We need a body-powered left hand for people who have lost theirs below the elbow: a thumb and four fingers on a forearm shell, worked by a shoulder harness. Our own clinic workshop will build and repair about 30 a year, each to one wearer's measure. Many wearers pay for it themselves, so it has to be a cheap product. We must be able to change a finger or a worn drive part with hand tools.

The harness is given: a 1.6 mm cable with a 3/16 inch ball end, in a housing with a 6 mm ferrule. A wearer has about 55 mm of cable travel. About 12 N should close the empty hand, and 100 N should give about 18 N of pinch between thumb and index. It should also wrap round uneven things without any setting by the wearer, carry 0.5 kg, and open by itself when the pull stops. A fingertip has to bear 20 N, and the knuckles a light lean of 100 N. Some people jerk the harness with up to 540 N, and that mustn't break the hand.

Please keep it under 400 g without the harness, and under 210 mm from wrist to open fingertips, or it looks wrong beside the other hand. Start with a stump that measures 60 mm across at its end and 82 mm about 205 mm further up. It needs to be soft against the skin, and the wearer must get it on with one hand. Expect daily indoor use, with sweat and the odd splash.

**Design reasoning**

Directions are for the hand lying palm up; the fingers' drive sits under the palm, on the back of the hand.

**What the wearer's pull has to do**

1. **Load cases.** In use there is 100 N on the cable and 55 mm of travel. Abuse is 540 N. A lean of 100 N at the front of the palm, 93.5 mm from the wrist, puts 9.4 N m on the wrist. Each fingertip takes 20 N.

2. **A 2 : 1 tackle.** One cord draws a slider toward the fingers; from open to pinch the slider moves 21.9 mm. I allow a quarter of the pull for cord friction, 15 N for the return springs and a factor of 1.4 for the linkage, whose tips close about 5.25 mm per mm of slider. These are estimates.
   - Direct pull: (75 − 15) / (1.4 × 5.25) = 8 N of pinch. Too weak.
   - 3 : 1: 3 × 21.9 = 66 mm of cable. Too long.
   - 2 : 1: (150 − 15) / (1.4 × 5.25) = 18 N, with 44 mm of cable.

3. **A limiter for the 540 N jerk.** Without one the slider would see about 2 × 540 × 0.8 = 860 N, counting only a fifth lost to friction to be safe. Instead the harness housing bears on a seat held back by a spring of 1.29 N/mm, compressed by 78 mm to 100 N. A harder pull moves the seat until its nose meets the cord's tab; the rest then stays between housing and cable. Over the full 48 mm the cord sees at most 126 × 1.29 = 162 N, and the slider about 260 N. That is with the hand open: each mm that the slider has closed takes 2 × 1.29 = 2.6 N off the cord. The sums below keep the full 260 N, on the safe side.

**Fingers that find their own place**

4. **Links, not tendons.** A tendon over three free joints bends whichever moves most easily, so the tip arrives somewhere different each time. Two crossed links per digit tie the middle and end joints to the knuckle, and index and thumb meet in the same place. A digit is five layers, 14.8 mm wide at a pitch of 20.5 mm.

5. **A yoke and two bars share the pull.** A rigid crossbar would halt all fingers when the first one touches. The yoke tilts 10° each way, the outer bar 25°. The inner bar lets the index lag by only 5°. In a pinch the index stops at 49°, and the others close on until yoke and bar reach their stops, with ring and little finger at 88°, still short of their own 90° stops. The index then gets the whole pull: 135 / 1.4 = 96 N on a 16.6 mm lever, or 1.6 N m at its knuckle.

6. **Aluminium where the pull concentrates.** With 190 N estimated in a blocked index's push link, the yoke's stop pin takes 190 × 30.75 / 16.5 = 354 N. Slider, yoke and bars are therefore 6061.

**A thumb that arrives first and doesn't jam**

7. **A slotted lever.** The thumb could be a fifth member of the sharing train, but then it would wander. The slider drives it directly, through a pin and an acetal shoe in a lever's slot. The slot passes 4.5 mm beside the lever's pivot, so the thumb comes in fast and slows toward the pinch. There the slot stands 18° off the slider's way. Two sliding faces at a friction of 0.15 need 2 × 8.5 = 17°, so it should still release. If the drive gives under load and the slider runs on to its stop at 24 mm, the angle falls to 16.6°.

8. **Metal in the thumb's drive.** A thumb that lands first gets the whole pull. Its link is 6061, its crank and the lever's post 7075, its bush alloy steel. In a jerk, a thumb held back from outside sees up to 143 N at its tip, while I count on printed plates for only 20 N. So its plates, tip link and lever are 6061 too. An acetal bush keeps the lever from galling on its post.

**Getting it onto the stump**

9. **A formed shell.** A trough printed standing up would carry the lean across its layers, and one printed lying down needs support under both round sides. I use 3 mm ABS sheet, cut flat and formed hot round a tapered mandrel, with a 2 mm foam liner: 60 mm across inside at the wrist, 82 mm at the elbow end. Nineteen slots under the liner save about 20 g. Hook-and-loop straps close it.

10. **The wrist.** Four M3 screws join the palm to the flange, and a lug braces it when a load is carried palm down. In the lean the highest of the four takes about 370 N, shared by height above the wall's lower edge.

**Making 30 a year**

- Palm, knuckles, thumb bracket, most phalanges and links, clevises and spring tube: printed PETG, since no mould pays at this volume. Links and first-phalanx plates lie flat, so their load runs along the layers. Pivots are drilled or reamed afterwards.
- Yoke, bars, thumb link and crank: laser-cut aluminium, reamed in jigs, anodised.
- The thumb's plates, tip link and lever: milled from 6061, reamed, anodised. Under the lever, the two sharp corners between hub and fork keep the cutter's radius; nothing runs there.
- Slider: milled, with its three pin seats from one zero.
- Stepped pins, bushes, sheaves, post and barrel: turned. Shoulders on the stepped pins set the side play. Clamped bushes let the lock nuts be tightened without binding a joint.
- Sheave angles: sawn from stock angle.
- Return springs: coiled; 0.35 N/mm for ring and little finger, 0.55 N/mm for the rest, so the first two lead.
- Bought: size 00 rubber thimbles, screws, lock nuts, hardened pins, inserts, rivets, an M5 bicycle adjuster, cord and sheath, a printed label, stump socks.

**Cord run.** A 1 mm braided SK78 cord, which breaks at 1900 N, runs from the tab through a 4 mm lined sheath to the wrist. It turns forward round the wrist sheave, back round the front sheave at the knuckles and round the slider's sheave to a dead-end pin. Spliced eyes let it be changed without opening a press fit.

**Assembly**

1. Build each digit on the bench, layer by layer.
2. Press the lever's post and the spring posts of little and middle finger into the palm; fit the wrist sheave, its axle and the wrist plate with its label.
3. Fit slider, block and drive pin, the ring finger's spring post, shoe and lever with its bush, then the thumb and the last two spring posts.
4. Screw on the fingers, with the front sheave under the middle two; add springs and push links.
5. Pin yoke and bars to the clevises, and fit the stop pin, the slider's sheave and the pivot bush.
6. Screw on lug and flange; bond and screw on the shell with its straps and limiter; glue in liner and end pad.
7. Draw in the cord and set it just taut with the hand open.

To change a finger: take out its crank screw, swing the push link down, unhook the spring and undo two M3 screws.

**Check against the brief**

The model that follows has none of the changes called for below, and each of them holds up its release.

- Harness fit: met; 6.2 mm socket for the 6 mm ferrule, 2 mm slot for the 1.6 mm cable, 5.2 mm way and 5 mm bore for the 4.76 mm ball.
- Travel: met; 44 mm to the pinch, 48 mm at most.
- 12 N to close: missed by about 2 N on these estimates; 2 × 12 × 0.75 = 18 N against 15 N of springs leaves 3 N for friction in the linkage. With the factor of 1.4 it would take 15 × 1.4 = 21 N, or 14 N on the cable. So the springs must be made weaker or the linkage freer, and the opening worked out again.
- 18 N pinch at 100 N: to be tested; missed on paper-thin things. There I expect about 15 N, since the drive gives under load until ring and little finger reach their stops and take a share. The yoke's slot must be shortened to keep them off those stops; a load test must show by how much, and it costs reach on uneven things.
- Uneven things: met only within limits. The two pairs of fingers can differ by 2 × 20.5 × sin 10° = 7 mm of push, a third of the travel, and by less once the yoke's slot is shortened; the middle finger can't run far ahead of a blocked index.
- 0.5 kg: to be tested; it is 5 N against an 18 N pinch. There is no grip lock, so the wearer must keep pulling.
- Opens by itself: to be tested at the pinch, missed at the slider's stop; there is only 1° of margin against wedging at the pinch and none at the slider's stop, so the grease matters. The lever's slot must pass nearer the pivot, to stand well over 17° off even there; the thumb's timing and the pinch then have to be worked out again.
- 20 N at a fingertip: to be tested; I estimate 35 MPa in the first phalanx's stop notch, which is all I count on for printed PETG. The plates that stay printed must be made deeper there, to gain a margin.
- 100 N lean: to be tested, with a pull test of the wrist inserts. The hand may sag 8 to 10 mm. Pushing up from a chair is too much for it. The wearer may fall, so a label on the wrist plate warns against it, and the clinic does so again at the fitting.
- 540 N jerk: met for the cord, with 162 N against 1900 N; to be tested for the limiter's printed seat, whose socket takes the whole 540 N on about 20 mm², or 27 MPa; missed if the thumb or the index is held back from outside meanwhile. The thumb's tip then sees about 52 N in mid-travel, and up to 260 / (1.4 × 1.3) = 143 N just short of the pinch, where it moves only about 1.3 mm per mm of slider; the index's sees about 36 N. That puts 35 × 36 / 20 = 63 MPa in the stop notch of its printed plates, where I count on only 35 MPa. Those plates must become aluminium, which makes the finger 10 g heavier. Its weight would then tip the inner bar, and its ears would strike metal at the open stop, so the finger's spring and that stop have to be worked out again with them. Its links, core and knuckle stay printed, and must be tested at 36 N. The digit's printed pieces, the thumb's bracket and the palm must be inspected afterwards. The thumb's tip core and bracket must become aluminium too. Neither can be milled as drawn, since the core's hollow is closed and the bracket's inner corners are square, so both have to be redrawn. The palm must be strengthened to suit, and the thumb's lever and pins checked at 143 N.
- Under 400 g: to be weighed; estimated at 330 to 375 g as drawn, with the prints, which are part hollow, at about 0.8 g/cm³. The thumb's tip core and bracket, 11 cm³ together, add 11 × (2.7 − 0.8) = 21 g in aluminium, and the index's plates 10 g, which makes 361 to 406 g. At worst that misses by 6 g even before the palm is strengthened, and weight must then come off elsewhere.
- Under 210 mm: met, 191 mm at the index.
- Stump: met when bare, 60 and 82 mm inside the liner. The sock's thickness isn't in these sizes, so the mandrel must be made to the measure over the sock, plus the liner's 2 mm all round.
- Soft against the skin: to be tested; foam lines the shell and covers its end, but the straps would lie bare on the arm. So the wearer pulls on a thin knitted stump sock first; two come with the hand, one to wear and one to wash.
- One-handed fitting, sweat and splashes: to be tested. The zinc-plated limiter spring is the piece most likely to rust; if it does, it must be of stainless wire, with its rate worked out again.
- Daily use: not shown. Each 18 N pinch puts 35 × 18 / 20 = 32 MPa in the index's printed notch, so fatigue too calls for its aluminium plates. Cord, springs and the other printed pieces need a cycling test.
- Hand-tool repair: met for a finger; to be tested for the drive, whose pressed pins must be punched out. To reach the wrist sheave, the glued end pad has to be peeled off and the lug unscrewed.
- Own workshop, each to measure: open. The clinic must be asked which machines it has, since milling, laser cutting and anodising may have to be ordered. Each new stump needs its own mandrel, and the pieces that fit the shell redrawn to match.
- Cheap: not costed; the milled aluminium pieces add to it. Parts and hours must be priced before release.

design.py (build123d, millimetres) builds the pieces and their assembly, and ends with product, the parts list, where each made piece names the folder of its shop programs. Its other words: bodies: what moves as one, the first standing still; joins: how the copies of a body hold; joints: a tree, each at 0 in the pose drawn; after: joints that move first; stops: copies that meet at the end of a range; loops: pins that close a linkage; couples: gears, screws, belts and cables; springs: their two ends; cables: drawn only; order: each copy with the way it comes from, and how far; show: about six seconds of the product at work; set: formed after fitting; along: threaded on before the wire is fixed; in_place: wound, tied or threaded where it sits; yearly: how many are made in a year; spec: the ratings, loads, sizes and flows of such a product; turn: leaves its place by turning; drives: what moves each axis; tools: tool points with their payload. Part 1 of 3:

FILE: design.py
"""Body-powered left hand: five linkage digits on a flat palm, strapped to the forearm by a lined shell.

One cord draws a slider forward through a 2 : 1 tackle. A yoke and two balance bars share its pull among the
fingers' push links, and a slotted lever takes it to the thumb, which comes in fast and has slowed down when the
index's pad meets it. Five springs open the hand again, and a sixth, on the shell, limits the cord's force.
Pivots, sheaves and slider run in silicone grease: about 12 N closes the hand, and 100 N gives about 18 N of pinch.
"""

from dataclasses import dataclass
from math import acos, asin, atan2, cos, degrees, radians, sin, sqrt, tan

from build123d import *


UP = (Align.CENTER, Align.CENTER, Align.MIN)
DOWN = (Align.CENTER, Align.CENTER, Align.MAX)

# Fits and fasteners
GAP = 0.2  # side play between pieces that move on each other
PLAY = 0.3  # of a pin or barrel across its milled or laser-cut slot
LEAD_IN = 0.3  # at the mouth of each pivot hole
PIN_D, PIN_PRESS, PIN_RUN = 2.5, 2.48, 2.55  # a plain pin, its reamed seat, and its running hole
LONG_PIN_L, SHORT_PIN_L = 14, 8  # each is knurled at its tail, and pressed in until that lies flush
JOINT_RUN, TENON_D, TENON_PRESS = 3, 2, 1.98  # a stepped pin's running hole, its two ends and their seats
STOUT_D, STOUT_PRESS = 3, 2.97
AXLE_D, AXLE_PRESS, AXLE_RUN, AXLE_SLIP = 4, 3.97, 4.03, 4.05  # 4 mm pins: the sheaves' axles, the drive pin and the thumb's stud
BUSH_SEAT, FLANGED_SEAT, PIVOT_SEAT, BUSH_PLAY = 4, 4.5, 5, 0.05
BUSH_FLANGE_D, BUSH_FLANGE_T, BUSH_EDGE = 7.5, 0.8, 0.15
M25_CLEAR, M3_CLEAR, M3_CLOSE, M3_SINK = 2.6, 3.4, 3.1, 6.8
M25_NUT, NUT_SINK = (5, 2.2, 1.3), 1  # DIN 985: across flats, hexagon and collar; sunk so far that the screw stands through
M5_CLEAR, M5_NUT, M5_INSERT = 5.3, (8, 2.5), (6, 8)  # the nut: across flats, high; the insert: across, long
INSERT_D, INSERT_LONG, INSERT_SHORT, INSERT_SEAT = 4, 6, 4, (7, 8.8)
SMALL_PILOT, SMALL_PILOT_L, SMALL_CLEAR, SMALL_SINK = 1.75, 8.4, 2.5, (4.5, 1.8)  # the counterbore: across, deep

# A digit is five layers: outer plates, inner plates and the links between them
OUTER_T, INNER_T, LINK_T = 2.8, 2.4, 3.6
FORK_W = LINK_T + 2 * GAP
INNER_W = FORK_W + 2 * INNER_T
BUSH_L = INNER_W + 2 * GAP
DIGIT_W = BUSH_L + 2 * OUTER_T
EAR_BOSS = (BUSH_L - FORK_W) / 2

# A digit's linkage; each arm is a radius and an angle from its phalanx, positive toward the palm
PROXIMAL_L, MIDDLE_L = 31, 21
ANCHOR_ARM = (7, 105)  # the main link's pin in the knuckle
EAR_ARM = (12, -107)  # its pin in the middle phalanx
NOSE_ARM = (6.5, -5)  # the tip link's pin, beyond the middle joint
SPUR_ARM = (14, 100)  # its pin in the tip core
CRANK_ARM = (19, -108)
SPRING_ARM = (9, -121)  # the return spring's pin
TIP_BENT = 36  # the end joint of a straight finger
KNUCKLE_RANGE = (0, 90)  # between its own stops
HUB_R, EYE_R, EAR_R, CRANK_R = 4.5, 3.1, 3.4, 3.8
NOTCH_R = 2  # the root of the first phalanx's stop notch, which every grip pulls open
CAP_START, CAP_L, CAP_WALL = 5, 29.5, 1
CAP_RIM_R, CAP_ROOT_R, CAP_TIP_R = 9.5, 8.5, 7  # the 14 mm mouth of a size 00 thimble is stretched over a core of 15
CAP_RIBS, CAP_RIB_R, CAP_RIB_PROUD = 24, 1.6, 0.12
BARBS, BARB_H, BARB_L = (7, 13), 0.3, 2  # on the core, from the thimble's mouth
CORE_WALL, CORE_FLOOR = 1.6, 4  # round the core's hollow, and from the thimble's mouth up to it

# Fingers, from the little one to the index
FINGERS = ("little", "ring", "middle", "index")
FINGER_PITCH, FINGER_CENTRE = 20.5, -8.5
FINGER_Y = [FINGER_CENTRE + (k - 1.5) * FINGER_PITCH for k in range(4)]
KNUCKLE_X, KNUCKLE_Z = (94, 101, 101, 110), 29.5
FINGER_POSE = (57, 50, 30, 46.5)
ON_THUMB = 49.1  # where the index meets the thumb
KNUCKLE_BACK, KNUCKLE_EDGE, KNUCKLE_TOP = 17, 7.5, 12.7  # from the pivot: rear face, the palm's edge, top
KNUCKLE_SCREWS = [(-11.2, -3.4), (-11.2, 3.4)]

# Palm and wrist
PALM_Z, PALM_T, PALM_HALF = 28, 4, 33
PALM_TOP = PALM_Z + PALM_T
SLOT_Y, SLOT_W = (-19.5, -4.7), 5
RIBS, RIB_T, RIB_DEPTH = [(-27, 0, 93), (14.3, 0, 102), (28.2, 40, 95)], 2.8, 9  # each rib: y, from x, to x
HAUNCH_X, HAUNCH_DEPTH = (58, 76), 6  # the middle rib widens up to the sheave angle, whose load it takes
WALL_T, WALL_RIM = 6.5, 4.3  # the cross wall under the wrist, and round its screws
SEAT_WALL, SEAT_WALL_Y = 10.5, 20  # it is thicker round the sheath's seat
ROOT_RIBS = [(-29.9, 4.3, 18.5), (12.9, 5.5, 7)]  # toward the wrist two ribs grow: near face, thickness, z at the wall
ROOT_X = (25, 44, 70)  # where they are back at the ribs' depth, and from where to where they narrow
PALM_POCKET, PALM_POCKETS = 1.8, [((8, 26), (20.5, 30.5)), ((42, 68), (18.5, 26.5)), ((57, 76), (0, 8)), ((62, 78), (-40, -29.5)), ((79, 94), (16, 26.5)), ((8, 27), (-22.5, -13)), ((29, 41), (-21.5, -11)), ((19, 41), (3, 12.5))]  # in its back
WALL_SCREWS = [(-23, 23), (-9, 11), (9, 11), (19, 17.5)]  # close to the cuffs, and clear of the cord's way
PLATE_X, PLATE_W, PLATE_T, PLATE_SCREW = (2.5, 24), 51, 4, (13.5, 4.4)
PLATE_POCKET = (18.3, 16, 3)  # one under each end: long, wide, deep
LABEL, LABEL_AT = (18, 17, 0.2), (13.2, -15.5)  # on the wrist plate, beside the lug
LUG_Y, LUG_T, LUG_FOOT, LUG_L, LUG_TOP, LUG_SCREW_Z = -1.5, 7, 10, 15, 48, 40
FLANGE_T, FLANGE_R, FLANGE_Z = 5, 28, 23
FLANGE_WINDOW = ((-1, 22), 26, 10)  # the window, under the palm: middle, wide, high
CUFF_L, CUFF_T, CUFF_ANGLES, BOND_LINE = 13, 5, (16, 70), 0.05
LIP_L, LIP_T, LIP_FROM = 3, 2.4, 40  # from this angle up to its rims, the shell's end is bonded into a groove between cuff and lip
CUFF_SCREW_X, CUFF_SCREW_ANGLES = -14, (-54, 54)
END_CAP_T, END_CAP_WINDOW = 2, (25.5, 32, 17)  # the window, under the pad: z, wide, high
PAD_T, PAD_R, PAD_Z = 5, 27, 19  # foam under the end of the stump

# Slider, balance bars and springs under the palm
STROKE, OVERRUN, YOKE_SWING, BAR_SWING = 24, 0.5, 10, 25  # the slots reach further back than the open fingers let the slider go
INDEX_LAG = 5  # the inner bar's swing against a held index: with that and the yoke on their stops, the index gets the whole pull
BAR_Z, BAR_T, BAR_HUB_R, BAR_END_R = 11.5, 3, 4.8, 3.6
YOKE_Z = BAR_Z + BAR_T / 2 + GAP
YOKE_BACK = (9.5, 21.5)  # its beam, behind the pivots
YOKE_STOP, BAR_STOP, BAR_STOP_L = 16.5, 8, 6  # each stop pin, behind the pivot, runs in an arc slot
STOP_PIN_D, STOP_PIN_PRESS, STOP_PIN_L = 5, 4.97, 8  # the yoke's, which bears every pinch
CLEVIS_L, CLEVIS_W = 12, 8.6  # long enough for its bar's whole swing, so the little finger's reaches out from under the palm
PUSH_TAIL_X = 58  # a push link is as long as its knuckle lies ahead of this
PUSH_R, HEEL, SKID = 4, (4, 3.4), (14, -8.6)  # laid palm up, the hand rests on the lowest skid
PUSH_RIB, PUSH_RIB_ENDS = 1.8, (6.5, 13)  # between clevis and finger a link is thicker by this, against buckling; the ends, from its eyes
SLIDER_T, SLIDER_X, SLIDER_Y = 3.2, (-22.5, 13.8), (RIBS[0][0] + RIB_T / 2 + GAP, -1)  # it stops against the sheave angles
SLIDER_CORNER, SLIDER_WINDOW = 1.5, ((-19.5, 1.5), (-22.3, -13.6), 2.5)  # the window: x, y, corner radius
DOVETAIL, GUIDE_X, GUIDE_T, GUIDE_Z = 1.6, (28.5, 43.5), 3, 22.6  # two lips hold its tail up against the palm
GUIDE_WEB = (27.3, 4)  # from x, and thick: it ties the free lip to the middle rib, at the end where the tail bears
BEVEL_END, BEVEL_OUT, BEVEL_R = 4, 0.4, 2.5  # each bevel runs out in a cone at this x, so far beside the edge
KEEL_R, KEEL_WEB, DRIVE_BOSS_R, CORD_GROOVE = 4.5, 3, 3.5, (2, 2.5)
SPIGOT_L, PIVOT_FLANGE_T = 4, 1.2  # the yoke's pivot bush stands so deep in the keel, in a seat reamed like the stop pin's
SLIDER_SCREWS = [(5.3, SLOT_Y[0]), (10.7, SLOT_Y[0])]
BLOCK_X, BLOCK_Y, BLOCK_STEP_Y, BLOCK_T, BLOCK_STEP_T, TONGUE_L = (3, 18), (-29.5, -1), -21.5, 5, 3.4, (10.5, 3.2)
DRIVE_PIN, DRIVE_PIN_L = (8.6, SLOT_Y[1]), 26  # its x is from the yoke's pivot; it is seated in the block and, under the palm, in the slider's keel
SPRING_D, SPRING_FITTED = 3.8, 42  # lengths are between the hooks' wires
# Wire, coils and free length. Index, middle finger and thumb have the stiffer spring, so the other two fingers lead,
# and the yoke lies on its stop before the tips meet
LIGHT_SPRING, STIFF_SPRING = (0.5, 44, 28.6), (0.55, 42, 29.6)
SPRINGS = (LIGHT_SPRING, LIGHT_SPRING, STIFF_SPRING, STIFF_SPRING, STIFF_SPRING)
POST_Z, POST_L, POST_NECK, POST_SEATS, POST_BOSS_R = 21, 16, (2.4, 1.2, 0.8), (6.7, 6.7, 6.7, 6.7, 11), 2.8  # DIN 1469; the neck: from the end, across, wide
POST_WAYS, THUMB_SPRING_SLOT = (1, -1, 1, -1, -1), (-15.5, 7.2, 4.6)  # across the hand, from the neck to the seat; the slot: middle, long, wide

# Cord; from its dead end it goes round a sheave on the yoke's pivot, turns up over the front sheave and runs back under the palm
CORD_D, CORD_Z, SHEATH_D, FERRULE_D, TACKLE = 1, 26, 4, 5, 2
FRONT_PITCH_R, WRIST_PITCH_R, RUNNING_PITCH_R, SHEAVE_RIM = 6.5, 4.5, 4, 1
SHEAVE_T, FRONT_SHEAVE_T, GROOVE_W, GROOVE_LAND = 2.6, 3.2, 1.1, 0.4  # each groove flares from its root to the rim's two lands
FRONT_SHEAVE = Vector(85.5, FINGER_CENTRE, CORD_Z - FRONT_PITCH_R)
WRIST_SHEAVE = Vector(11, FINGER_CENTRE + WRIST_PITCH_R, CORD_Z)
DEAD_END_Z, KEEPER = 9.2, RUNNING_PITCH_R + SHEAVE_RIM + GAP + STOUT_D / 2  # these two pins also keep a slack cord in its grooves
BOLLARD_NECK, BOLLARD_HEAD = (3.6, 1.4), (5.6, 0.8)  # across and long: the dead-end pin's free end, over which the cord's eye is slipped
ANGLE_LEGS, ANGLE_T, ANGLE_L, ANGLE_TAPER = (15, 25), 2, 15, 8  # stock angle either side of the front sheave
HOUSING_Y, HOUSING_Z, POCKET_Z, AXLE_L = (-12.4, 7), 18.2, (24.2, 27.6), (8, 12)  # round the wrist sheave
CORD_TURN, CORD_DIP, SHEATH_SEAT = 85, 4, 14  # the sheath's seat, from the wrist sheave along the cord

# Force limiter on the shell's far side. The harness's housing bears on a seat, and the seat on a preloaded spring; over 100 N
# it gives way until its nose meets the tab, and from there on any further pull stays between housing and cable
TUBE_ANGLE, TUBE_AXIS, TUBE_D, TUBE_BORE, TUBE_REAR = 56, 10.5, 16, 13.6, -217  # its axis, above the shell
TUBE_COLLAR, RETAINERS, SEAT_NOTCH = 7, (4, 5.2), 0.7  # two upright pins behind the seat: from the rear end, and either side of the axis; it lies notched on them
TUBE_WALL, TUBE_BAY, TUBE_BOSS, TUBE_FRONT, BAY_LIP = 3, 21, 13, (13, 12), 3  # the front part, wide and high; the lips, above the axis
TUBE_LUGS, LUG_HALF, LUG_REACH = [(-200, 37), (-176, 76), (-124, 37)], 4, 13.5  # (x, angle) on the shell
LIMIT_D, LIMIT_WIRE, LIMIT_COILS, LIMIT_FREE, LIMIT_FITTED = 13, 1.6, 35, 197, 119
SEAT_T, SEAT_SOCKET, CABLE_SLOT, BALL_WAY = 11, (6.2, 3.4), 2, 5.2  # for a 6 mm housing ferrule, and a 1.6 mm cable with a 3/16 inch ball terminal
BALL_ASIDE, BALL_RAMP = 4.2, (5.5, 12.5)  # the ball passes the socket so far off the axis, and comes back to it between these depths
TAB_D, TAB_L, TAB_BORE, TAB_TRAVEL = 9, 18, (5, 13.5), 48
TAB_ENTRY, TAB_PIN = 9.5, 15  # from the tab's rear: the keyhole, and the cord's shackle pin
SHACKLE_L, SHACKLE_THREAD = 6, (1.6, 0.35, 1.8)  # DIN 927; its thread: across, pitch, long
ADJUSTER_L, ADJUSTED = 20, 8  # its thread, and how much of that stands out of the tube

# Thumb and its lever
LEVER_AT, LEVER_T, LEVER_HUB_R = (49.2, 7), 5, 5
LEVER_Z = PALM_TOP + GAP + BLOCK_T + GAP
SLOT_OFFSET, LEVER_SLOT = 4.5, (10.3, 27)  # the slot passes beside the pivot to slow the thumb, but stays so steep to the slider's way that it doesn't wedge
SHOE, SHOE_CORNER, SHOE_TRACK = (8, 6.4, 4), 1, (6.3, 30.5)  # the pin's shoe runs under the slot's lips, on a track from and to here
FORK_R, FORK_ANGLE, FORK_MOUTH, PRONG_R, FORK_DROP = 13.1, 127.5, 6.3, 1, (4, 2.7)  # from the hub outward the fork is deeper
AXIS_D, AXIS_PRESS, AXIS_HEAD, AXIS_BOSS, AXIS_KNURL, AXIS_THREAD = 6, 5.97, (8, 1), (7, 19.5), 5, 7  # the lever's post; its boss: radius, z of its face
LEVER_BUSH, LEVER_COLLAR = (7.5, 7.47), (9.5, 1)  # the bush: across, its seat; its collar, sunk in the lever's top: across, deep
THUMB_OUT, THUMB_Z, THUMB_YAW = 19.5, 51, -4.5  # its axis passes through the lever's, and its tip closes in the plane of the index
THUMB_RISE = 99  # its first phalanx, above the palm, when the digit is straight
STUD_ARM, STUD_L, STUD_EYE_R = (12.3, 170), 12, 4
TIE_PIN, THUMB_SPRING_PIN, RING_R = (11, -9.5), (3.6, -10), 3.5  # in the thumb's plates
BARREL_D, BARREL_L, THUMB_LINK_T = 8, 6.4, 3
COLLAR_SEAT = 6  # in the bracket's near cheek, for the collar of the thumb's bush
BRACKET_U, BRACKET_WALL, BRACKET_BASE, BRACKET_WINDOW = (-25, 28), 7, 2.4, (-13.2, 18, 12.2)  # the window: from, to, top
BRACKET_SCREWS, BRACKET_RAMP = [(-21.5, 2.5), (24, -1)], ((12, 0.8), (20.3, 11))

# Shell: two round sides on a flat keel that widens toward the elbow, from 60 to 82 mm inside the liner
SHELL_R, SHELL_T, LINER_T, SHELL_X = 33, 3, 2, (-217, -7.5)
KEEL_FRONT, FLARE = 4, 3  # the keel's width at the wrist, and the angle by which each side runs out
# The rims are trimmed by hand; each is given as x, the angle from the keel, and a corner radius in the flat
NEAR_RIM = [(-212, 104, 8), (-152, 104, 14), (-122, 78, 40), (-104, 79, 25), (-86, 98, 10), (-54, 98, 12), (-33, 70, 50)]
FAR_RIM = [(-214, 103, 8), (-180, 103, 14), (-140, 70, 40), (-114, 70, 25), (-90, 98, 10), (-51, 98, 12), (-32, 70, 50)]
RIMS, RIM_ENDS, UNTRIMMED = {-1: NEAR_RIM, 1: FAR_RIM}, (80, 70), 108
STRAP_T, STRAP_SLOT_W = 1.5, 4  # hook and loop are plain tapes of even width
STRAP_SLOTS = [(-205, -163, -83), (-89, -55, -75), (-94, -50, 77)]  # from x, to x, angle
# Slots lighten the shell under its liner, and leave the wrist whole: for each x, their angles
SLOT_ROWS, KEEL_SLOT = {-194: (-28, -3, 0, 3, 54), -154: (-31, -6, 0, 6, 31, 54), -114: (-35, -10, 0, 10), -74: (-35, -10, 10, 35)}, (36, 10)
KEEL_SLOTS = [(x, angle) for x, angles in SLOT_ROWS.items() for angle in angles]
RIVET_D, RIVET_HOLE, RIVET_HEAD = 3, 3.1, (6, 0.6)
SIDE_AXIS = Axis((0, 0, SHELL_R), (1, 0, 0))


def polar(radius, angle):
    return Vector(radius * cos(radians(angle)), radius * sin(radians(angle)))


def xy(vector):
    return vector.X, vector.Y


def bearing(vector):
    return degrees(atan2(vector.Y, vector.X))


def shell_side(angle):
    """The place of the near side (negative angles) or the far side of the shell, or, at 0, of its keel's middle."""
    side = (angle > 0) - (angle < 0)
    return Location((SHELL_X[1], side * KEEL_FRONT / 2, 0), -side * FLARE) * Pos(-SHELL_X[1], 0, 0)


def on_side(x, angle, radius):
    """A place within one side, by its angle from the keel; its z points outward."""
    return Location((x, 0, SHELL_R), (180 + angle, 0, 0)) * Pos(0, 0, radius)


def on_shell(x, angle, radius=SHELL_R):
    return shell_side(angle) * on_side(x, angle, radius)


def tangent(angle, run):
    """(y, z) on the middle of a strap that touches the shell's outside at this angle, run mm further round."""
    point = (on_side(0, angle, SHELL_R + STRAP_T / 2) * Pos(0, -run, 0)).position
    return point.Y, point.Z


@dataclass(frozen=True)
class Strap:
    """A straight tape, lying undone over corners (y, z, radius) of the side that it is riveted to; it starts centred on x and drifts along x as it runs."""

    width: float
    x: float
    drift: float
    corners: tuple
    rivets: tuple = ()  # (x, angle) on the shell
    rounded: float = 0  # the corners of its free end


REAR_BAND = Strap(40, -209, 0.21, ((*tangent(90, -7), 0), (*tangent(90, 12), 15), (20, 73, 4), (-17, 43, 18), (-62.5, 43, 4), (-62.5, 28, 0)), ((-209, 90), (-195, 90)))
REAR_TAIL = Strap(28, -173, 0.3, ((-64, 38, 0), (-64, 24, 12), (-66, 10, 8), (-102, 17, 8), (-113, 4, 0)), rounded=7)
REAR_FLAP = Strap(25, -182.5, 0.17, ((*tangent(-62, 6), 0), (*tangent(-62, -13.2), 2.5), (-20, 30.6, 15), (39, 55, 25), (57, 58, 6), (62, 30, 0)), ((-188, -62), (-175, -62)))
FRONT_BAND = Strap(28, -68, -0.02, ((*tangent(90, -4.5), 0), (*tangent(90, 9), 5), (-5, 53, 60), (-30, 51, 20), (-46.5, 39, 8), (-46.5, 23.9, 2.5), (-34, 25.4, 8), (-16, 35, 15), (17, 27, 0)), ((-75, 90), (-61, 90)))
FRONT_TONGUE = Strap(30, -86, 0.85, ((*tangent(64, -5), 0), (*tangent(64, 8), 2.5), (24.5, 27, 2.5), (15, 10, 20), (-9, 7.5, 22), (-17, 10.5, 0)), ((-89, 64), (-75, 64)))
STRAPS = (REAR_BAND, REAR_FLAP, FRONT_BAND, FRONT_TONGUE)


# ---------------------------------------------------------------- linkage

MAIN_LINK_L = (Vector(PROXIMAL_L, 0) + polar(*EAR_ARM) - polar(*ANCHOR_ARM)).length
TIP_LINK_L = (Vector(MIDDLE_L, 0) + polar(SPUR_ARM[0], SPUR_ARM[1] + TIP_BENT) - polar(*NOSE_ARM)).length
PUSH_L = [x - PUSH_TAIL_X for x in KNUCKLE_X]
THUMB_AT = Vector(*LEVER_AT, THUMB_Z) + polar(THUMB_OUT, THUMB_YAW + 90)


def swung(pivot, arm, pin, link, side):
    """The angle of a phalanx whose arm is tied to a pin by a link of this length."""
    reach = pin - pivot
    spread = degrees(acos((arm[0] ** 2 + reach.length**2 - link**2) / (2 * arm[0] * reach.length)))
    return (bearing(reach) + side * spread - arm[1] + 90) % 360 - 90


class Digit:
    """Where the members of a digit lie when its knuckle is bent by this angle."""

    def __init__(self, base, angle):
        anchor, pip = polar(*ANCHOR_ARM), polar(PROXIMAL_L, angle)
        middle = swung(pip, EAR_ARM, anchor, MAIN_LINK_L, 1)
        nose, dip = pip + polar(NOSE_ARM[0], angle + NOSE_ARM[1]), pip + polar(MIDDLE_L, middle)
        tip = swung(dip, SPUR_ARM, nose, TIP_LINK_L, -1)
        ear, spur = pip + polar(EAR_ARM[0], middle + EAR_ARM[1]), dip + polar(SPUR_ARM[0], tip + SPUR_ARM[1])
        self.bends = (angle, middle - angle, tip - middle)
        self.base, self.proximal = base, base * Rot(0, 0, angle)
        self.middle, self.tip = base * Location(pip, middle), base * Location(dip, tip)
        self.main_link, self.tip_link = base * Location(anchor, bearing(ear - anchor)), base * Location(nose, bearing(spur - nose))
        self.ear, self.spur = base * Pos(ear), base * Location(spur, tip)
        self.crank = self.proximal * Pos(polar(*CRANK_ARM))
        self.axis = Plane(base).z_dir


def tail_x(k, angle):
    """Where finger k's push link meets its clevis."""
    crank = Vector(KNUCKLE_X[k], KNUCKLE_Z) + polar(CRANK_ARM[0], angle + CRANK_ARM[1])
    return crank.X - sqrt(PUSH_L[k] ** 2 - (crank.Y - BAR_Z) ** 2)


def lever_angle(slider_x):
    pin = Vector(slider_x + DRIVE_PIN[0], DRIVE_PIN[1]) - Vector(LEVER_AT)
    return bearing(pin) + degrees(asin(SLOT_OFFSET / pin.length))


def thumb_angle(slider_x):
    """The thumb's knuckle, from its stud lying in the barrel in the lever's fork."""
    behind = FORK_R * sin(radians(lever_angle(slider_x) + FORK_ANGLE - THUMB_YAW - 90))
    return THUMB_RISE - STUD_ARM[1] + 90 + degrees(asin(behind / STUD_ARM[0]))


TAIL_X = [tail_x(k, angle) for k, angle in enumerate(FINGER_POSE)]
SLIDER_AT, SLIDER_OPEN = sum(TAIL_X) / 4 - CLEVIS_L, tail_x(0, 0) - CLEVIS_L
PULLED = SLIDER_AT - SLIDER_OPEN
YOKE_TILT = degrees(asin((sum(TAIL_X[:2]) - sum(TAIL_X[2:])) / (4 * FINGER_PITCH)))
BAR_TILT = [degrees(asin((TAIL_X[k] - TAIL_X[k + 1]) / FINGER_PITCH)) for k in (0, 2)]

slider_at = Pos(SLIDER_AT, 0, 0)
yoke_at = Location((SLIDER_AT, FINGER_CENTRE, YOKE_Z), YOKE_TILT)
bar_at = [Location((yoke_at * Pos(0, side * FINGER_PITCH, BAR_Z - YOKE_Z)).position, tilt) for side, tilt in zip((-1, 1), BAR_TILT)]
lever_at = Location((*LEVER_AT, LEVER_Z), lever_angle(SLIDER_AT))
bracket_at = Location((THUMB_AT.X, THUMB_AT.Y, PALM_TOP), THUMB_YAW)

fingers = [Digit(Location((x, y, KNUCKLE_Z), (90, 0, 0)), angle) for x, y, angle in zip(KNUCKLE_X, FINGER_Y, FINGER_POSE)]
thumb = Digit(Location(THUMB_AT, THUMB_YAW) * Rot(-90, 0, 0) * Rot(0, 0, -THUMB_RISE), thumb_angle(SLIDER_AT))
digits = [*fingers, thumb]
stud_at = thumb.proximal * Pos(polar(*STUD_ARM))
barrel_at = Location((*xy(Vector(LEVER_AT) + polar(FORK_R, lever_angle(SLIDER_AT) + FORK_ANGLE)), stud_at.position.Z), THUMB_YAW)

# A clevis and its push link are one strut from the bar's end to the crank
bar_ends = [(bar * Pos(0, side * FINGER_PITCH / 2, 0)).position for bar in bar_at for side in (-1, 1)]
clevis_at = [Location(end, bearing(f.crank.position - end)) for end, f in zip(bar_ends, fingers)]
push_at = [at * Location((CLEVIS_L, 0, 0), (90, 0, 0)) * Rot(0, 0, degrees(asin((f.crank.position.Z - BAR_Z) / length))) for at, f, length in zip(clevis_at, fingers, PUSH_L)]

# Each spring's post lies one fitted length from its pin
spring_pins_at = [*(f.proximal * Pos(polar(*SPRING_ARM)) for f in fingers), thumb.proximal * Pos(THUMB_SPRING_PIN)]
SPRING_SPANS, SPRING_YAW = [SPRING_FITTED - wire - (PIN_D + POST_NECK[1]) / 2 for wire, *_ in SPRINGS], (0, 0, 0, 0, THUMB_YAW)
post_at = [Vector(*xy(at.position), POST_Z) - polar(sqrt(span**2 - (at.position.Z - POST_Z) ** 2), yaw) for at, span, yaw in zip(spring_pins_at, SPRING_SPANS, SPRING_YAW)]
posts_at = [Location(Plane(neck, Vector(0, 0, 1), polar(way, yaw + 90))) for neck, way, yaw in zip(post_at, POST_WAYS, SPRING_YAW)]

cord_way = (polar(1, 180 - CORD_TURN) - Vector(0, 0, tan(radians(CORD_DIP)))).normalized()
sheath_seat = WRIST_SHEAVE + polar(WRIST_PITCH_R, 270 - CORD_TURN) + cord_way * SHEATH_SEAT
SHEAVE_GAP = FRONT_SHEAVE_T + 2 * GAP

tube_at = on_shell(0, TUBE_ANGLE, SHELL_R + TUBE_AXIS)
SEAT_X = TUBE_REAR + RETAINERS[0] + PIN_D / 2 - SEAT_NOTCH
WALL_X = SEAT_X + SEAT_T + LIMIT_FITTED
BAY_X = WALL_X + TUBE_WALL
TUBE_END, TAB_OPEN = BAY_X + TUBE_BAY + TUBE_BOSS, BAY_X + (TUBE_BAY - TAB_L) / 2


# ---------------------------------------------------------------- outlines


def belt(*wheels):
    """The outline of a belt led anticlockwise round wheels (x, y, radius); a negative radius is a hollow."""
    centres, radii = [Vector(w[:2]) for w in wheels], [w[2] for w in wheels]
    spans = [b - a for a, b in zip(centres, centres[1:] + centres[:1])]
    normals = [bearing(span) - degrees(acos((a - b) / span.length)) for span, a, b in zip(spans, radii, radii[1:] + radii[:1])]
    with BuildSketch() as outline:
        with BuildLine():
            for k, (centre, radius) in enumerate(zip(centres, radii)):
                start, following = normals[k - 1], (k + 1) % len(wheels)
                sweep = (normals[k] - start) % 360 - (360 if radius < 0 else 0)
                ThreePointArc(*[centre + polar(radius, start + sweep * part) for part in (0, 0.5, 1)])
                Line(centre + polar(radius, normals[k]), centres[following] + polar(radii[following], normals[k]))
        make_face()
    return outline.sketch


ANCHOR, EAR, SPUR, CRANK, STUD, SPRING_PIN = (xy(polar(*arm)) for arm in (ANCHOR_ARM, EAR_ARM, SPUR_ARM, CRANK_ARM, STUD_ARM, SPRING_ARM))
NOSE = xy(Vector(PROXIMAL_L, 0) + polar(*NOSE_ARM))
NOTCH = xy(polar(ANCHOR_ARM[0], ANCHOR_ARM[1] - KNUCKLE_RANGE[1]))  # where the link pin stops the closed finger
NOTCH_CENTRE = xy(Vector(NOTCH) + polar(NOTCH_R - PIN_D / 2, bearing(Vector(NOTCH)) + 90))
SHOULDER_R = 2.5
SHOULDER = xy(Digit(Location(), KNUCKLE_RANGE[0]).ear.position + polar(EAR_R + SHOULDER_R, 150))  # what the ear meets in the open finger
THUMB_OPEN = thumb_angle(SLIDER_OPEN)
THUMB_NOTCH = xy(polar(ANCHOR_ARM[0], ANCHOR_ARM[1] - THUMB_OPEN))  # where the link's eye stops the open thumb

# Holes that are drilled or reamed after printing or cutting: (x, y, diameter)
PHALANX_HOLES = [(0, 0, BUSH_SEAT), (PROXIMAL_L, 0, JOINT_RUN), (*NOSE, TENON_PRESS)]
PROXIMAL_HOLES = [*PHALANX_HOLES, (*CRANK, M25_CLEAR), (*SPRING_PIN, PIN_PRESS)]
THUMB_HOLES = [*PHALANX_HOLES, (*TIE_PIN, STOUT_PRESS), (*THUMB_SPRING_PIN, PIN_PRESS)]
CRANK_HOLES = [(0, 0, BUSH_SEAT), (*TIE_PIN, STOUT_PRESS), (*STUD, AXLE_PRESS)]
MIDDLE_HOLES = [(0, 0, TENON_PRESS), (MIDDLE_L, 0, TENON_PRESS), (*EAR, TENON_PRESS)]
CORE_HOLES = [(0, 0, JOINT_RUN), (*SPUR, M25_CLEAR)]
KNUCKLE_HOLES = [(0, 0, M25_CLEAR), (*ANCHOR, PIN_PRESS)]
BRACKET_PIVOT = THUMB_Z - PALM_TOP
BRACKET_HOLES = [(0, BRACKET_PIVOT, M25_CLEAR), (*xy(Vector(0, BRACKET_PIVOT) + polar(ANCHOR_ARM[0], THUMB_RISE - ANCHOR_ARM[1])), PIN_PRESS)]
BAR_HOLES = [(0, 0, FLANGED_SEAT), (0, -FINGER_PITCH / 2, PIN_RUN), (0, FINGER_PITCH / 2, PIN_RUN)]
YOKE_HOLES = [(0, 0, PIVOT_SEAT), (-KEEPER, 0, STOUT_PRESS), *[(x, y, d) for y in (-FINGER_PITCH, FINGER_PITCH) for x, d in ((0, M3_CLOSE), (-BAR_STOP, STOUT_PRESS))]]
MAIN_LINK_HOLES = [(0, 0, PIN_RUN), (MAIN_LINK_L, 0, JOINT_RUN)]
TIP_LINK_HOLES = [(0, 0, JOINT_RUN), (TIP_LINK_L, 0, BUSH_SEAT)]


def push_link_holes(length):
    return [(0, 0, PIN_RUN), (length, 0, BUSH_SEAT)]


def circles(holes):
    with BuildSketch() as sketch:
        for x, y, diameter in holes:
            with Locations((x, y)):
                Circle(diameter / 2)
    return sketch.sketch


def led_in(d):
    """Pin holes and bearings have a lead-in; a screw's or a tenon's hole has none, since a bush's end or a shoulder bears round it."""
    return any(abs(d - size) < 0.001 for size in (PIN_PRESS, PIN_RUN, JOINT_RUN, STOUT_PRESS, AXLE_PRESS, BUSH_SEAT, FLANGED_SEAT, PIVOT_SEAT))


def mouths(builder):
    """The rims of a piece's pivot holes."""
    return builder.edges().filter_by(GeomType.CIRCLE).filter_by(lambda edge: edge.is_closed and led_in(2 * edge.radius))


def stop_slot(radius, swings, pin):
    """The arc, behind the pivot, whose ends meet a stop pin after these swings, anticlockwise and clockwise."""
    play = degrees(PLAY / 2 / radius)
    start, end = 180 - swings[0] + play, 180 + swings[1] - play
    with BuildSketch() as slot:
        SlotArc(Edge.make_three_point_arc(*[polar(radius, angle) for angle in (start, (start + end) / 2, end)]), pin + PLAY)
    return slot.sketch


def nut_pocket(turn=0):
    with BuildSketch() as pocket:
        RegularPolygon((M25_NUT[0] + GAP) / 2, 6, major_radius=False, rotation=turn)
    return pocket.sketch


# ---------------------------------------------------------------- digits


def make_proximal_plate():
    with BuildPart() as plate:
        outline = belt((0, 0, 5), (*SPRING_PIN, 3.3), (*CRANK, CRANK_R), (12, -27.5, -15), (*SHOULDER, SHOULDER_R), (29, -8.2, -3), (*NOSE, 3.3), (PROXIMAL_L, 0, HUB_R), (22, 0.5, 4), (*NOTCH_CENTRE, -NOTCH_R))
        extrude(outline, amount=INNER_T)
        extrude(circles(PROXIMAL_HOLES), amount=INNER_T, mode=Mode.SUBTRACT)
        chamfer(mouths(plate), LEAD_IN)
    return plate.part


def make_thumb_plate():
    with BuildPart() as plate:
        outline = belt((0, 0, 5), (4, -9, 6.5), (*TIE_PIN, 4), (25, -13, -6.5), (*NOSE, 3.3), (PROXIMAL_L, 0, HUB_R), (25, 9, -4), (16, 7, 3.5), (6.5, 6, -2))
        extrude(outline, amount=INNER_T)
        extrude(circles(THUMB_HOLES), amount=INNER_T, mode=Mode.SUBTRACT)
        chamfer(mouths(plate), LEAD_IN)
        with BuildSketch():  # window
            with Locations((14, -3.5)):
                SlotOverall(11, 2.6, rotation=5)
        extrude(amount=INNER_T, mode=Mode.SUBTRACT)
    return plate.part


def crank_outline():
    """A ring on the knuckle's bush, with one arm to the stud and one to the tie pin; its back is hollow round the spring's hook."""
    hook = (THUMB_SPRING_PIN[0], THUMB_SPRING_PIN[1] - 0.5, -3.4)
    return belt((0, 0, RING_R), (*THUMB_NOTCH, -EYE_R - GAP), (*STUD, STUD_EYE_R), (-1, -3.5, 2.5), hook, (*TIE_PIN, 3.3))


def make_thumb_crank():
    """It fills the gap between the thumb's two plates."""
    with BuildPart() as crank:
        extrude(crank_outline(), amount=FORK_W / 2, both=True)
        extrude(circles(CRANK_HOLES), amount=FORK_W, both=True, mode=Mode.SUBTRACT)
        chamfer(mouths(crank), LEAD_IN)
    return crank.part


def make_middle_plate():
    """The plate lies below z = 0; its boss reaches in to the main link, and its hollow clears the spur's screw."""
    with BuildPart() as plate:
        outline = belt((0, 0, HUB_R), (*EAR, EAR_R + 0.3), (13, -19.4, -13), (MIDDLE_L, 0, 4.2), (8.8, 4.4, -4.2))
        extrude(outline, amount=-OUTER_T)
        with Locations(EAR):
            Cylinder(EAR_R, EAR_BOSS, align=UP)
        extrude(circles(MIDDLE_HOLES), amount=DIGIT_W, both=True, mode=Mode.SUBTRACT)
    return plate.part


def make_mirrored_plate():
    with BuildPart() as plate:
        add(mirror(make_middle_plate(), Plane.XY, mode=Mode.PRIVATE))
    return plate.part


def make_metal_plate():
    """The thumb's; like the next two it is of aluminium, since a jerk on a thumb that is held back would break printed ones."""
    return make_middle_plate()


def make_metal_mirrored_plate():
    return make_mirrored_plate()


def make_metal_tip_link():
    return make_tip_link()


def make_tip_core():
    back = SPUR[0] - 3.2
    root, tip, straight = CAP_ROOT_R - CAP_WALL, CAP_TIP_R - CAP_WALL, CAP_L - CAP_TIP_R
    with BuildPart() as core:
        outline = belt((back + 3, -1.5, 3), (CAP_START + 2, -3.5, 1), (CAP_START + 2, 3.4, 1), (5.5, 7.8, -3.2), (*SPUR, 3.2))
        extrude(outline, amount=INNER_W / 2, both=True)
        with BuildSketch():  # the thimble's core
            with BuildLine():
                flank = [(3, 0), *[step for at in BARBS for step in ((at, 0), (at, BARB_H), (at + BARB_L, 0))], (straight, 0)]
                Polyline((CAP_START + CAP_L - CAP_WALL, 0), (CAP_START - 1, 0), (CAP_START - 1, 3.5), *[(CAP_START + at, root + (tip - root) * at / straight + proud) for at, proud in flank])
                RadiusArc((CAP_START + straight, tip), (CAP_START + CAP_L - CAP_WALL, 0), tip)
            make_face()
        revolve(axis=Axis.X)
        with BuildSketch():  # its hollow, with a roof that prints without support
            floor, eaves = CAP_START + CORE_FLOOR, CAP_START + straight
            Polygon((floor, 0), (eaves + tip - CORE_WALL, 0), (eaves, tip - CORE_WALL), (floor, root - CORE_WALL - BARB_H), align=None)
        revolve(axis=Axis.X, mode=Mode.SUBTRACT)
        with Locations((-2, 8, 0)):  # fork for the tip link
            Box(12, 12, FORK_W, align=(Align.CENTER, Align.MIN, Align.CENTER), mode=Mode.SUBTRACT)
        with Locations((SPUR[0], SPUR[1] - (M25_NUT[0] + GAP) / 2, NUT_SINK - INNER_W / 2)):  # the nut lies sunk against this step
            Box(12, 12, NUT_SINK, align=(Align.CENTER, Align.MIN, Align.MAX), mode=Mode.SUBTRACT)
        extrude(circles(CORE_HOLES), amount=INNER_W, both=True, mode=Mode.SUBTRACT)
        chamfer(mouths(core), LEAD_IN)
    return core.part


def bowed_outline(hollow, back):
    """A main link is bowed round the knuckle's bush, and deepest there."""
    return belt((0, 0, EYE_R), hollow, (23, 0, EYE_R - 0.2), (MAIN_LINK_L, 0, EAR_R), (28, 22.9, -20), back)


def bowed_link(outline, thickness):
    with BuildPart() as link:
        extrude(outline, amount=thickness / 2, both=True)
        extrude(circles(MAIN_LINK_HOLES), amount=thickness, both=True, mode=Mode.SUBTRACT)
        chamfer(mouths(link), LEAD_IN)
    return link.part


def make_main_link():
    return bowed_link(bowed_outline((6.5, -9.6, -8), (7, 0, 4.8)), LINK_T)


def thumb_link_outline():
    """The thumb opens further, and its crank's ring is larger than the bush, so its bow is greater."""
    return bowed_outline((7, -2.7, -4.2), (9, 2.5, 7.5))


def make_thumb_link():
    """Of aluminium, since a thumb that lands before the fingers gets the whole pull."""
    return bowed_link(thumb_link_outline(), THUMB_LINK_T)


def make_tip_link():
    with BuildPart() as link:
        extrude(belt((0, 0, EYE_R), (TIP_LINK_L, 0, EAR_R)), amount=LINK_T / 2, both=True)
        extrude(circles(TIP_LINK_HOLES), amount=LINK_T, both=True, mode=Mode.SUBTRACT)
        chamfer(mouths(link), LEAD_IN)
    return link.part


def push_link(length):
    """Tail eye with its heel, skid, and a keel under the crank eye; its back is hollow under the spring's hook."""
    with BuildPart() as link:
        outline = belt((0, 0, PUSH_R), (SKID[0] - 4.5, -6.6, -2), (*SKID, 2.5), (SKID[0] + 5, SKID[1], -2), (length + 3.5, -5, 3), (length, 0, PUSH_R), (length - 9.5, 5, -4), (*HEEL, 2.5))
        extrude(outline, amount=LINK_T / 2, both=True)
        with BuildSketch():
            add(outline)
            with Locations((PUSH_RIB_ENDS[0], 0)):
                Rectangle(length - sum(PUSH_RIB_ENDS), length, align=(Align.MIN, Align.CENTER), mode=Mode.INTERSECT)
        extrude(amount=LINK_T / 2 + PUSH_RIB)
        extrude(circles(push_link_holes(length)), amount=LINK_T, both=True, mode=Mode.SUBTRACT)
        chamfer(mouths(link), LEAD_IN)
    return link.part


def make_short_push_link():
    return push_link(PUSH_L[0])


def make_push_link():
    return push_link(PUSH_L[1])


def make_long_push_link():
    return push_link(PUSH_L[3])


def make_knuckle():
    """It sits on the palm, and its cheeks reach down against the palm's edge."""
    seat = PALM_TOP - KNUCKLE_Z
    with BuildPart() as knuckle:
        outline = belt((2 - KNUCKLE_BACK, KNUCKLE_TOP - 2, 2), (2 - KNUCKLE_BACK, -1, 2), (0, 0, 5.5), (ANCHOR[0], KNUCKLE_TOP - 4.5, 4.5))
        extrude(outline, amount=DIGIT_W / 2, both=True)
        with Locations((-KNUCKLE_EDGE, seat, 0)):
            Box(20, 20, 20, align=(Align.MAX, Align.MAX, Align.CENTER), mode=Mode.SUBTRACT)
        with Locations((0.5 - KNUCKLE_EDGE, 0, 0)):
            Box(20, 40, BUSH_L, align=(Align.MIN, Align.CENTER, Align.CENTER), mode=Mode.SUBTRACT)
        with Locations((-KNUCKLE_EDGE - 1, seat, 0)):
            Box(4, 20, BUSH_L, align=(Align.MIN, Align.MAX, Align.CENTER), mode=Mode.SUBTRACT)
        extrude(circles(KNUCKLE_HOLES), amount=DIGIT_W, both=True, mode=Mode.SUBTRACT)
        chamfer(mouths(knuckle), LEAD_IN)
        extrude(Plane.XY.offset(-DIGIT_W / 2) * nut_pocket(), amount=NUT_SINK, mode=Mode.SUBTRACT)
        with Locations(*[Location((x, seat, z), (90, 0, 0)) for x, z in KNUCKLE_SCREWS]):
            Cylinder(INSERT_D / 2, INSERT_SEAT[1], align=DOWN, mode=Mode.SUBTRACT)
    return knuckle.part


def make_thumb_bracket():
    """The lever's fork reaches in through a window in its near cheek."""
    rear, front = BRACKET_U
    with BuildPart() as bracket:
        outline = belt((rear + 3, BRACKET_PIVOT - 1.5, 3), (rear + 0.5, 0.5, 0.5), (front - 0.5, 0.5, 0.5), (front - 3, 9, 3), (9, BRACKET_PIVOT + 1, 4), (0, BRACKET_PIVOT, 6.5))
        extrude(Plane.XZ * outline, amount=DIGIT_W / 2, both=True)
        with BuildSketch(Plane.XZ):  # room for the thumb's crank, between the rear wall and the front foot
            toe, foot = BRACKET_RAMP
            Polygon((rear + BRACKET_WALL, 0), (toe[0], 0), toe, foot, (front + 1, foot[1]), (front + 1, 30), (rear + BRACKET_WALL, 30), align=None)
        extrude(amount=BUSH_L / 2, both=True, mode=Mode.SUBTRACT)
        with BuildSketch(Plane.XZ.offset(BUSH_L / 2)) as window:
            start, end, top = BRACKET_WINDOW
            Polygon((start, BRACKET_BASE), (end, BRACKET_BASE), (end, top), (start, top), align=None)
            fillet(window.vertices().group_by(Axis.Y)[-1], 3.5)
        extrude(amount=OUTER_T, mode=Mode.SUBTRACT)
        extrude(Plane.XZ * circles(BRACKET_HOLES), amount=DIGIT_W, both=True, mode=Mode.SUBTRACT)
        chamfer(mouths(bracket), LEAD_IN)
        with Locations(Location((0, -DIGIT_W / 2, BRACKET_PIVOT), (90, 0, 0))):
            CounterSinkHole(COLLAR_SEAT / 2, COLLAR_SEAT / 2 + LEAD_IN, OUTER_T, 90)
        extrude(Plane.XZ.offset(-DIGIT_W / 2) * Pos(0, BRACKET_PIVOT) * nut_pocket(THUMB_RISE), amount=NUT_SINK, mode=Mode.SUBTRACT)
        with Locations(*BRACKET_SCREWS):
            Cylinder(INSERT_D / 2, INSERT_SEAT[1], align=UP, mode=Mode.SUBTRACT)
    return bracket.part


def make_barrel():
    """It turns and rises in the lever's fork, and the thumb's stud turns and slides in it."""
    with BuildPart() as barrel:
        Cylinder(BARREL_D / 2, BARREL_L)
        chamfer(barrel.edges().filter_by(GeomType.CIRCLE), LEAD_IN)
        Cylinder(AXLE_SLIP / 2, BARREL_D, rotation=(90, 0, 0), mode=Mode.SUBTRACT)
    return barrel.part


def stepped_pin(between, over):
    """Two plates are pressed on its knurled ends, as far as its shoulders."""
    with BuildPart() as pin:
        Cylinder(TENON_D / 2, over)
        chamfer(pin.edges().filter_by(GeomType.CIRCLE), LEAD_IN)
        Cylinder((JOINT_RUN - BUSH_PLAY) / 2, between)
    return pin.part


def make_joint_pin():
    return stepped_pin(BUSH_L, DIGIT_W)


def make_ear_pin():
    return stepped_pin(FORK_W, DIGIT_W)


def make_nose_pin():
    return stepped_pin(FORK_W, INNER_W)


def plain_bush(length):
    """It holds two cheeks apart, so that their screw can be tightened."""
    with BuildPart() as bush:
        Cylinder((BUSH_SEAT - BUSH_PLAY) / 2, length)
        chamfer(bush.edges().filter_by(GeomType.CIRCLE), BUSH_EDGE)
        Cylinder(M25_CLEAR / 2, length, mode=Mode.SUBTRACT)
    return bush.part


def make_knuckle_bush():
    return plain_bush(BUSH_L)


def make_thumb_bush():
    """Of steel, since the stud pushes beside the thumb. Its collar bears in the bracket's near cheek, and the screw clamps its plain end to the far one."""
    with BuildPart() as bush:
        Cylinder((BUSH_SEAT - BUSH_PLAY) / 2, BUSH_L, align=UP)
        chamfer(bush.edges().group_by(Axis.Z)[0], BUSH_EDGE)
        with Locations((0, 0, BUSH_L)):
            Cylinder((COLLAR_SEAT - BUSH_PLAY) / 2, OUTER_T, align=UP)
        Cylinder(M25_CLEAR / 2, BUSH_L + OUTER_T, align=UP, mode=Mode.SUBTRACT)
    return bush.part


def make_spur_bush():
    return plain_bush(FORK_W)

def make_thimble():
    """As it sits, stretched over its core."""
    straight = CAP_L - CAP_TIP_R
    taper = (CAP_ROOT_R - CAP_TIP_R) / straight
    with BuildPart() as thimble:
        with BuildSketch(Plane.XZ):
            with BuildLine():
                Polyline((CAP_TIP_R - CAP_WALL, straight), (CAP_ROOT_R - CAP_WALL, 0), (CAP_RIM_R - 0.8, 0))
                ThreePointArc((CAP_RIM_R - 0.8, 0), (CAP_RIM_R, 0.8), (CAP_RIM_R - 0.4, 1.5))
                RadiusArc((CAP_RIM_R - 0.4, 1.5), (CAP_ROOT_R - 4 * taper, 4), 3.5)
                Line((CAP_ROOT_R - 4 * taper, 4), (CAP_TIP_R, straight))
                RadiusArc((CAP_TIP_R, straight), (0, CAP_L), -CAP_TIP_R)
                Line((0, CAP_L), (0, CAP_L - CAP_WALL))
                RadiusArc((0, CAP_L - CAP_WALL), (CAP_TIP_R - CAP_WALL, straight), CAP_TIP_R - CAP_WALL)
            make_face()
        revolve(axis=Axis.Z)
        with BuildPart(mode=Mode.PRIVATE) as rib:
            for z, proud in ((2, CAP_RIB_PROUD), (straight - 2, CAP_RIB_PROUD), (straight + 1.5, -0.25)):
                with BuildSketch(Plane.XY.offset(z)):
                    with Locations((CAP_ROOT_R - z * taper + proud, 0)):
                        Circle(CAP_RIB_R, align=(Align.MAX, Align.CENTER))
                        Rectangle(1, 2 * CAP_RIB_R, mode=Mode.INTERSECT)
            loft(ruled=True)
        with PolarLocations(0, CAP_RIBS, 180 / CAP_RIBS):
            add(rib.part)
    return thimble.part


# ---------------------------------------------------------------- palm and drive

SLOT_REAR = SLIDER_OPEN - OVERRUN + BLOCK_X[0]
SLOT_FRONTS = [SLIDER_OPEN + STROKE + reach + 2 * GAP for reach in (BLOCK_X[0] + TONGUE_L[0], DRIVE_PIN[0] + AXLE_D / 2)]
SLIDER_TOP = PALM_Z - GAP
SLIDER_Z = SLIDER_TOP - SLIDER_T
KEEL_BOSSES = [(-YOKE_STOP, FINGER_CENTRE, KEEL_R), (0, FINGER_CENTRE, KEEL_R), (*DRIVE_PIN, DRIVE_BOSS_R)]
KEEL_Z, AXLE_Z = YOKE_Z + BAR_T + GAP, PALM_TOP - GAP - AXLE_L[1]
SLIDER_PINS = [(-YOKE_STOP, FINGER_CENTRE, STOP_PIN_PRESS), (*DRIVE_PIN, AXLE_PRESS)]
WRIST_SCREWS = [*WALL_SCREWS, (LUG_Y, LUG_SCREW_Z)]
PALM_SCREWS = [(x + dx, y + dy) for x, y in zip(KNUCKLE_X, FINGER_Y) for dx, dy in KNUCKLE_SCREWS] + [xy((bracket_at * Pos(*at)).position) for at in BRACKET_SCREWS]


def make_palm():
    fronts, near, far = [x - KNUCKLE_EDGE for x in KNUCKLE_X], FINGER_Y[0] - DIGIT_W / 2, FINGER_Y[3] + DIGIT_W / 2
    steps = [y + FINGER_PITCH / 2 + 1 for y in (FINGER_Y[0], FINGER_Y[2])]  # just clear of the pivot screws' tips
    with BuildPart() as palm:
        with BuildSketch(Plane.XY.offset(PALM_Z)) as plan:
            Polygon((0, -PALM_HALF), (27, -PALM_HALF), (64, -42.5), (fronts[0], near), (fronts[0], steps[0]), (fronts[1], steps[0]), (fronts[2], steps[1]), (fronts[3], steps[1]), (fronts[3], far), (78, 32), (27, 36.5), (17, PALM_HALF), (0, PALM_HALF), align=None)
            fillet(plan.vertices().filter_by_position(Axis.X, 20, 80), 12)
            fillet(plan.vertices().filter_by_position(Axis.X, 80, 110), 0.8)
            for y, front in zip(SLOT_Y, SLOT_FRONTS):
                with Locations((SLOT_REAR, y)):
                    RectangleRounded(front - SLOT_REAR, SLOT_W, 1.4, align=(Align.MIN, Align.CENTER), mode=Mode.SUBTRACT)
        extrude(amount=PALM_T)
        with BuildSketch(Plane.XY.offset(PALM_Z)):
            for (rear, front), (right, left) in PALM_POCKETS:
                with Locations((rear, right)):
                    RectangleRounded(front - rear, left - right, 2, align=(Align.MIN, Align.MIN))
        extrude(amount=PALM_POCKET, mode=Mode.SUBTRACT)
        with BuildSketch(Plane.YZ):  # cross wall
            corners = [(SEAT_WALL_Y - 1, PALM_Z + 2, 1), (ROOT_RIBS[0][0] + 1, PALM_Z + 2, 1), (ROOT_RIBS[0][0] + 1, ROOT_RIBS[0][2] + 1, 1)]
            add(belt(*corners, *[(*at, WALL_RIM) for at in WALL_SCREWS[1:]]))
            with Locations(*WALL_SCREWS):
                Circle(WALL_RIM - GAP)
        extrude(amount=WALL_T)
        with Locations((0, HOUSING_Y[1], HOUSING_Z)):
            Box(SEAT_WALL, SEAT_WALL_Y - HOUSING_Y[1], PALM_Z - HOUSING_Z, align=(Align.MIN, Align.MIN, Align.MIN))
        for (near, thickness, foot), (y, *_) in zip(ROOT_RIBS, RIBS):
            with BuildSketch(Plane.XY.offset(PALM_Z)):
                Polygon((0, near), (ROOT_X[1], near), (ROOT_X[2], y - RIB_T / 2), (ROOT_X[2], y + RIB_T / 2), (ROOT_X[1], near + thickness), (0, near + thickness), align=None)
            extrude(amount=-RIB_DEPTH)
            with BuildSketch(Plane.XZ.offset(-near)):
                Polygon((0, foot), (WALL_T, foot), (ROOT_X[0], PALM_Z - RIB_DEPTH), (0, PALM_Z - RIB_DEPTH), align=None)
            extrude(amount=-thickness)
        for y, start, end in RIBS:
            with BuildSketch(Plane.XZ.offset(-y)):
                Polygon((start, PALM_Z), (start, PALM_Z - RIB_DEPTH), (end - RIB_DEPTH, PALM_Z - RIB_DEPTH), (end, PALM_Z), align=None)
            extrude(amount=RIB_T / 2, both=True)
        with BuildSketch(Plane.XY.offset(PALM_Z)):
            rib, angle = RIBS[1][0], FINGER_CENTRE + SHEAVE_GAP / 2 + ANGLE_LEGS[0] + PLAY
            Polygon((HAUNCH_X[0], rib), (HAUNCH_X[1], angle), (fronts[2] - PLAY, angle), (fronts[2] - PLAY, rib), align=None)
        extrude(amount=-HAUNCH_DEPTH)
        pocket = WRIST_PITCH_R + SHEAVE_RIM + PLAY
        with Locations((0, HOUSING_Y[0], HOUSING_Z)):  # the wrist sheave's housing, open toward the fingers
            Box(WRIST_SHEAVE.X + pocket, HOUSING_Y[1] - HOUSING_Y[0], PALM_Z - HOUSING_Z, align=(Align.MIN, Align.MIN, Align.MIN))
        with BuildSketch(Plane.XY.offset(POCKET_Z[0])):
            SlotCenterPoint((WRIST_SHEAVE.X + pocket / 2, WRIST_SHEAVE.Y), xy(WRIST_SHEAVE), 2 * pocket)
        extrude(amount=POCKET_Z[1] - POCKET_Z[0], mode=Mode.SUBTRACT)
        with Locations((*xy(WRIST_SHEAVE), POCKET_Z[0])):  # one layer deep, so that the printer bridges the floor before it begins the axle's hole
            Box(AXLE_SLIP, 2 * pocket, GAP, align=DOWN, mode=Mode.SUBTRACT)
        with BuildSketch(Plane.YZ.offset(GUIDE_X[0])):  # dovetail guide
            for edge, out in zip(SLIDER_Y, (-1, 1)):
                wall, lip, back = edge + out * GAP, edge + out * (GAP - DOVETAIL), edge + out * (GAP + GUIDE_T)
                Polygon((back, PALM_Z), (wall, PALM_Z), (wall, SLIDER_Z + DOVETAIL - GAP / 2), (lip, SLIDER_Z - GAP / 2), (lip, GUIDE_Z), (back, GUIDE_Z), align=None)
        extrude(amount=GUIDE_X[1] - GUIDE_X[0], dir=(1, 0, 0))
        with Locations((GUIDE_WEB[0], SLIDER_Y[1] + GAP, GUIDE_Z)):
            Box(GUIDE_WEB[1], RIBS[1][0] - SLIDER_Y[1], PALM_TOP - GUIDE_Z, align=(Align.MIN, Align.MIN, Align.MIN))
        with BuildSketch(Plane.XY.offset(AXIS_BOSS[1])):  # the lever's boss, which runs into the middle rib
            with Locations(LEVER_AT):
                Circle(AXIS_BOSS[0])
        extrude(amount=PALM_Z - AXIS_BOSS[1])
        for at, seat in zip(posts_at, POST_SEATS):  # seats of the springs' posts
            with BuildSketch(Plane(at * Pos(0, 0, POST_L - POST_NECK[0]))):
                SlotCenterPoint(((PALM_Z - POST_Z) / 2, 0), (0, 0), 2 * POST_BOSS_R)
            extrude(amount=-seat)
        with Locations(*posts_at):
            Cylinder(PIN_D / 2, POST_L, align=UP, mode=Mode.SUBTRACT)
        with BuildSketch(Plane(bracket_at)):  # the thumb's spring goes down through it
            with Locations((THUMB_SPRING_SLOT[0], 0)):
                SlotOverall(*THUMB_SPRING_SLOT[1:])
        extrude(amount=-PALM_T - RIB_DEPTH, mode=Mode.SUBTRACT)
        through = [*((*at, M3_CLOSE) for at in PALM_SCREWS), (*LEVER_AT, AXIS_PRESS), (*xy(WRIST_SHEAVE), AXLE_D / 2)]
        extrude(circles(through), amount=PALM_TOP, mode=Mode.SUBTRACT)
        with Locations((*xy(WRIST_SHEAVE), AXLE_Z)):  # the axle lies loose under the wrist plate, and is pushed out from below
            Cylinder(AXLE_SLIP / 2, PALM_TOP - AXLE_Z, align=UP, mode=Mode.SUBTRACT)
            Cone(0, AXLE_SLIP / 2, 0.3 * AXLE_SLIP, align=DOWN, mode=Mode.SUBTRACT)
        with Locations((*PLATE_SCREW, PALM_TOP)):
            Cylinder(SMALL_PILOT / 2, SMALL_PILOT_L, align=DOWN, mode=Mode.SUBTRACT)
        with Locations(*[Location((0, y, z), (0, 90, 0)) for y, z in WALL_SCREWS]):
            Cylinder(INSERT_D / 2, WALL_T, align=UP, mode=Mode.SUBTRACT)
        with Locations(Plane(sheath_seat, z_dir=cord_way)):
            Cylinder((FERRULE_D + GAP) / 2, SHEATH_SEAT, align=UP, mode=Mode.SUBTRACT)
            Cylinder(CORD_D, SHEATH_SEAT, align=DOWN, mode=Mode.SUBTRACT)
    return palm.part


def make_wrist_plate():
    with BuildPart() as plate:
        with BuildSketch() as plan:
            with Locations((sum(PLATE_X) / 2, 0)):
                RectangleRounded(PLATE_X[1] - PLATE_X[0], PLATE_W, 1)
            with Locations((0, LUG_Y)):
                Rectangle(2 * (LUG_FOOT + 0.1), LUG_T + GAP, mode=Mode.SUBTRACT)
        extrude(amount=PLATE_T)
        with Locations((*PLATE_SCREW, PLATE_T)):
            CounterBoreHole(SMALL_CLEAR / 2, SMALL_SINK[0] / 2, SMALL_SINK[1], PLATE_T)
        with BuildSketch():
            with Locations(*[(sum(PLATE_X) / 2, side * ((PLATE_W - PLATE_POCKET[1]) / 2 - 2)) for side in (-1, 1)]):
                RectangleRounded(*PLATE_POCKET[:2], 2)
        extrude(amount=PLATE_POCKET[2], mode=Mode.SUBTRACT)
    return plate.part
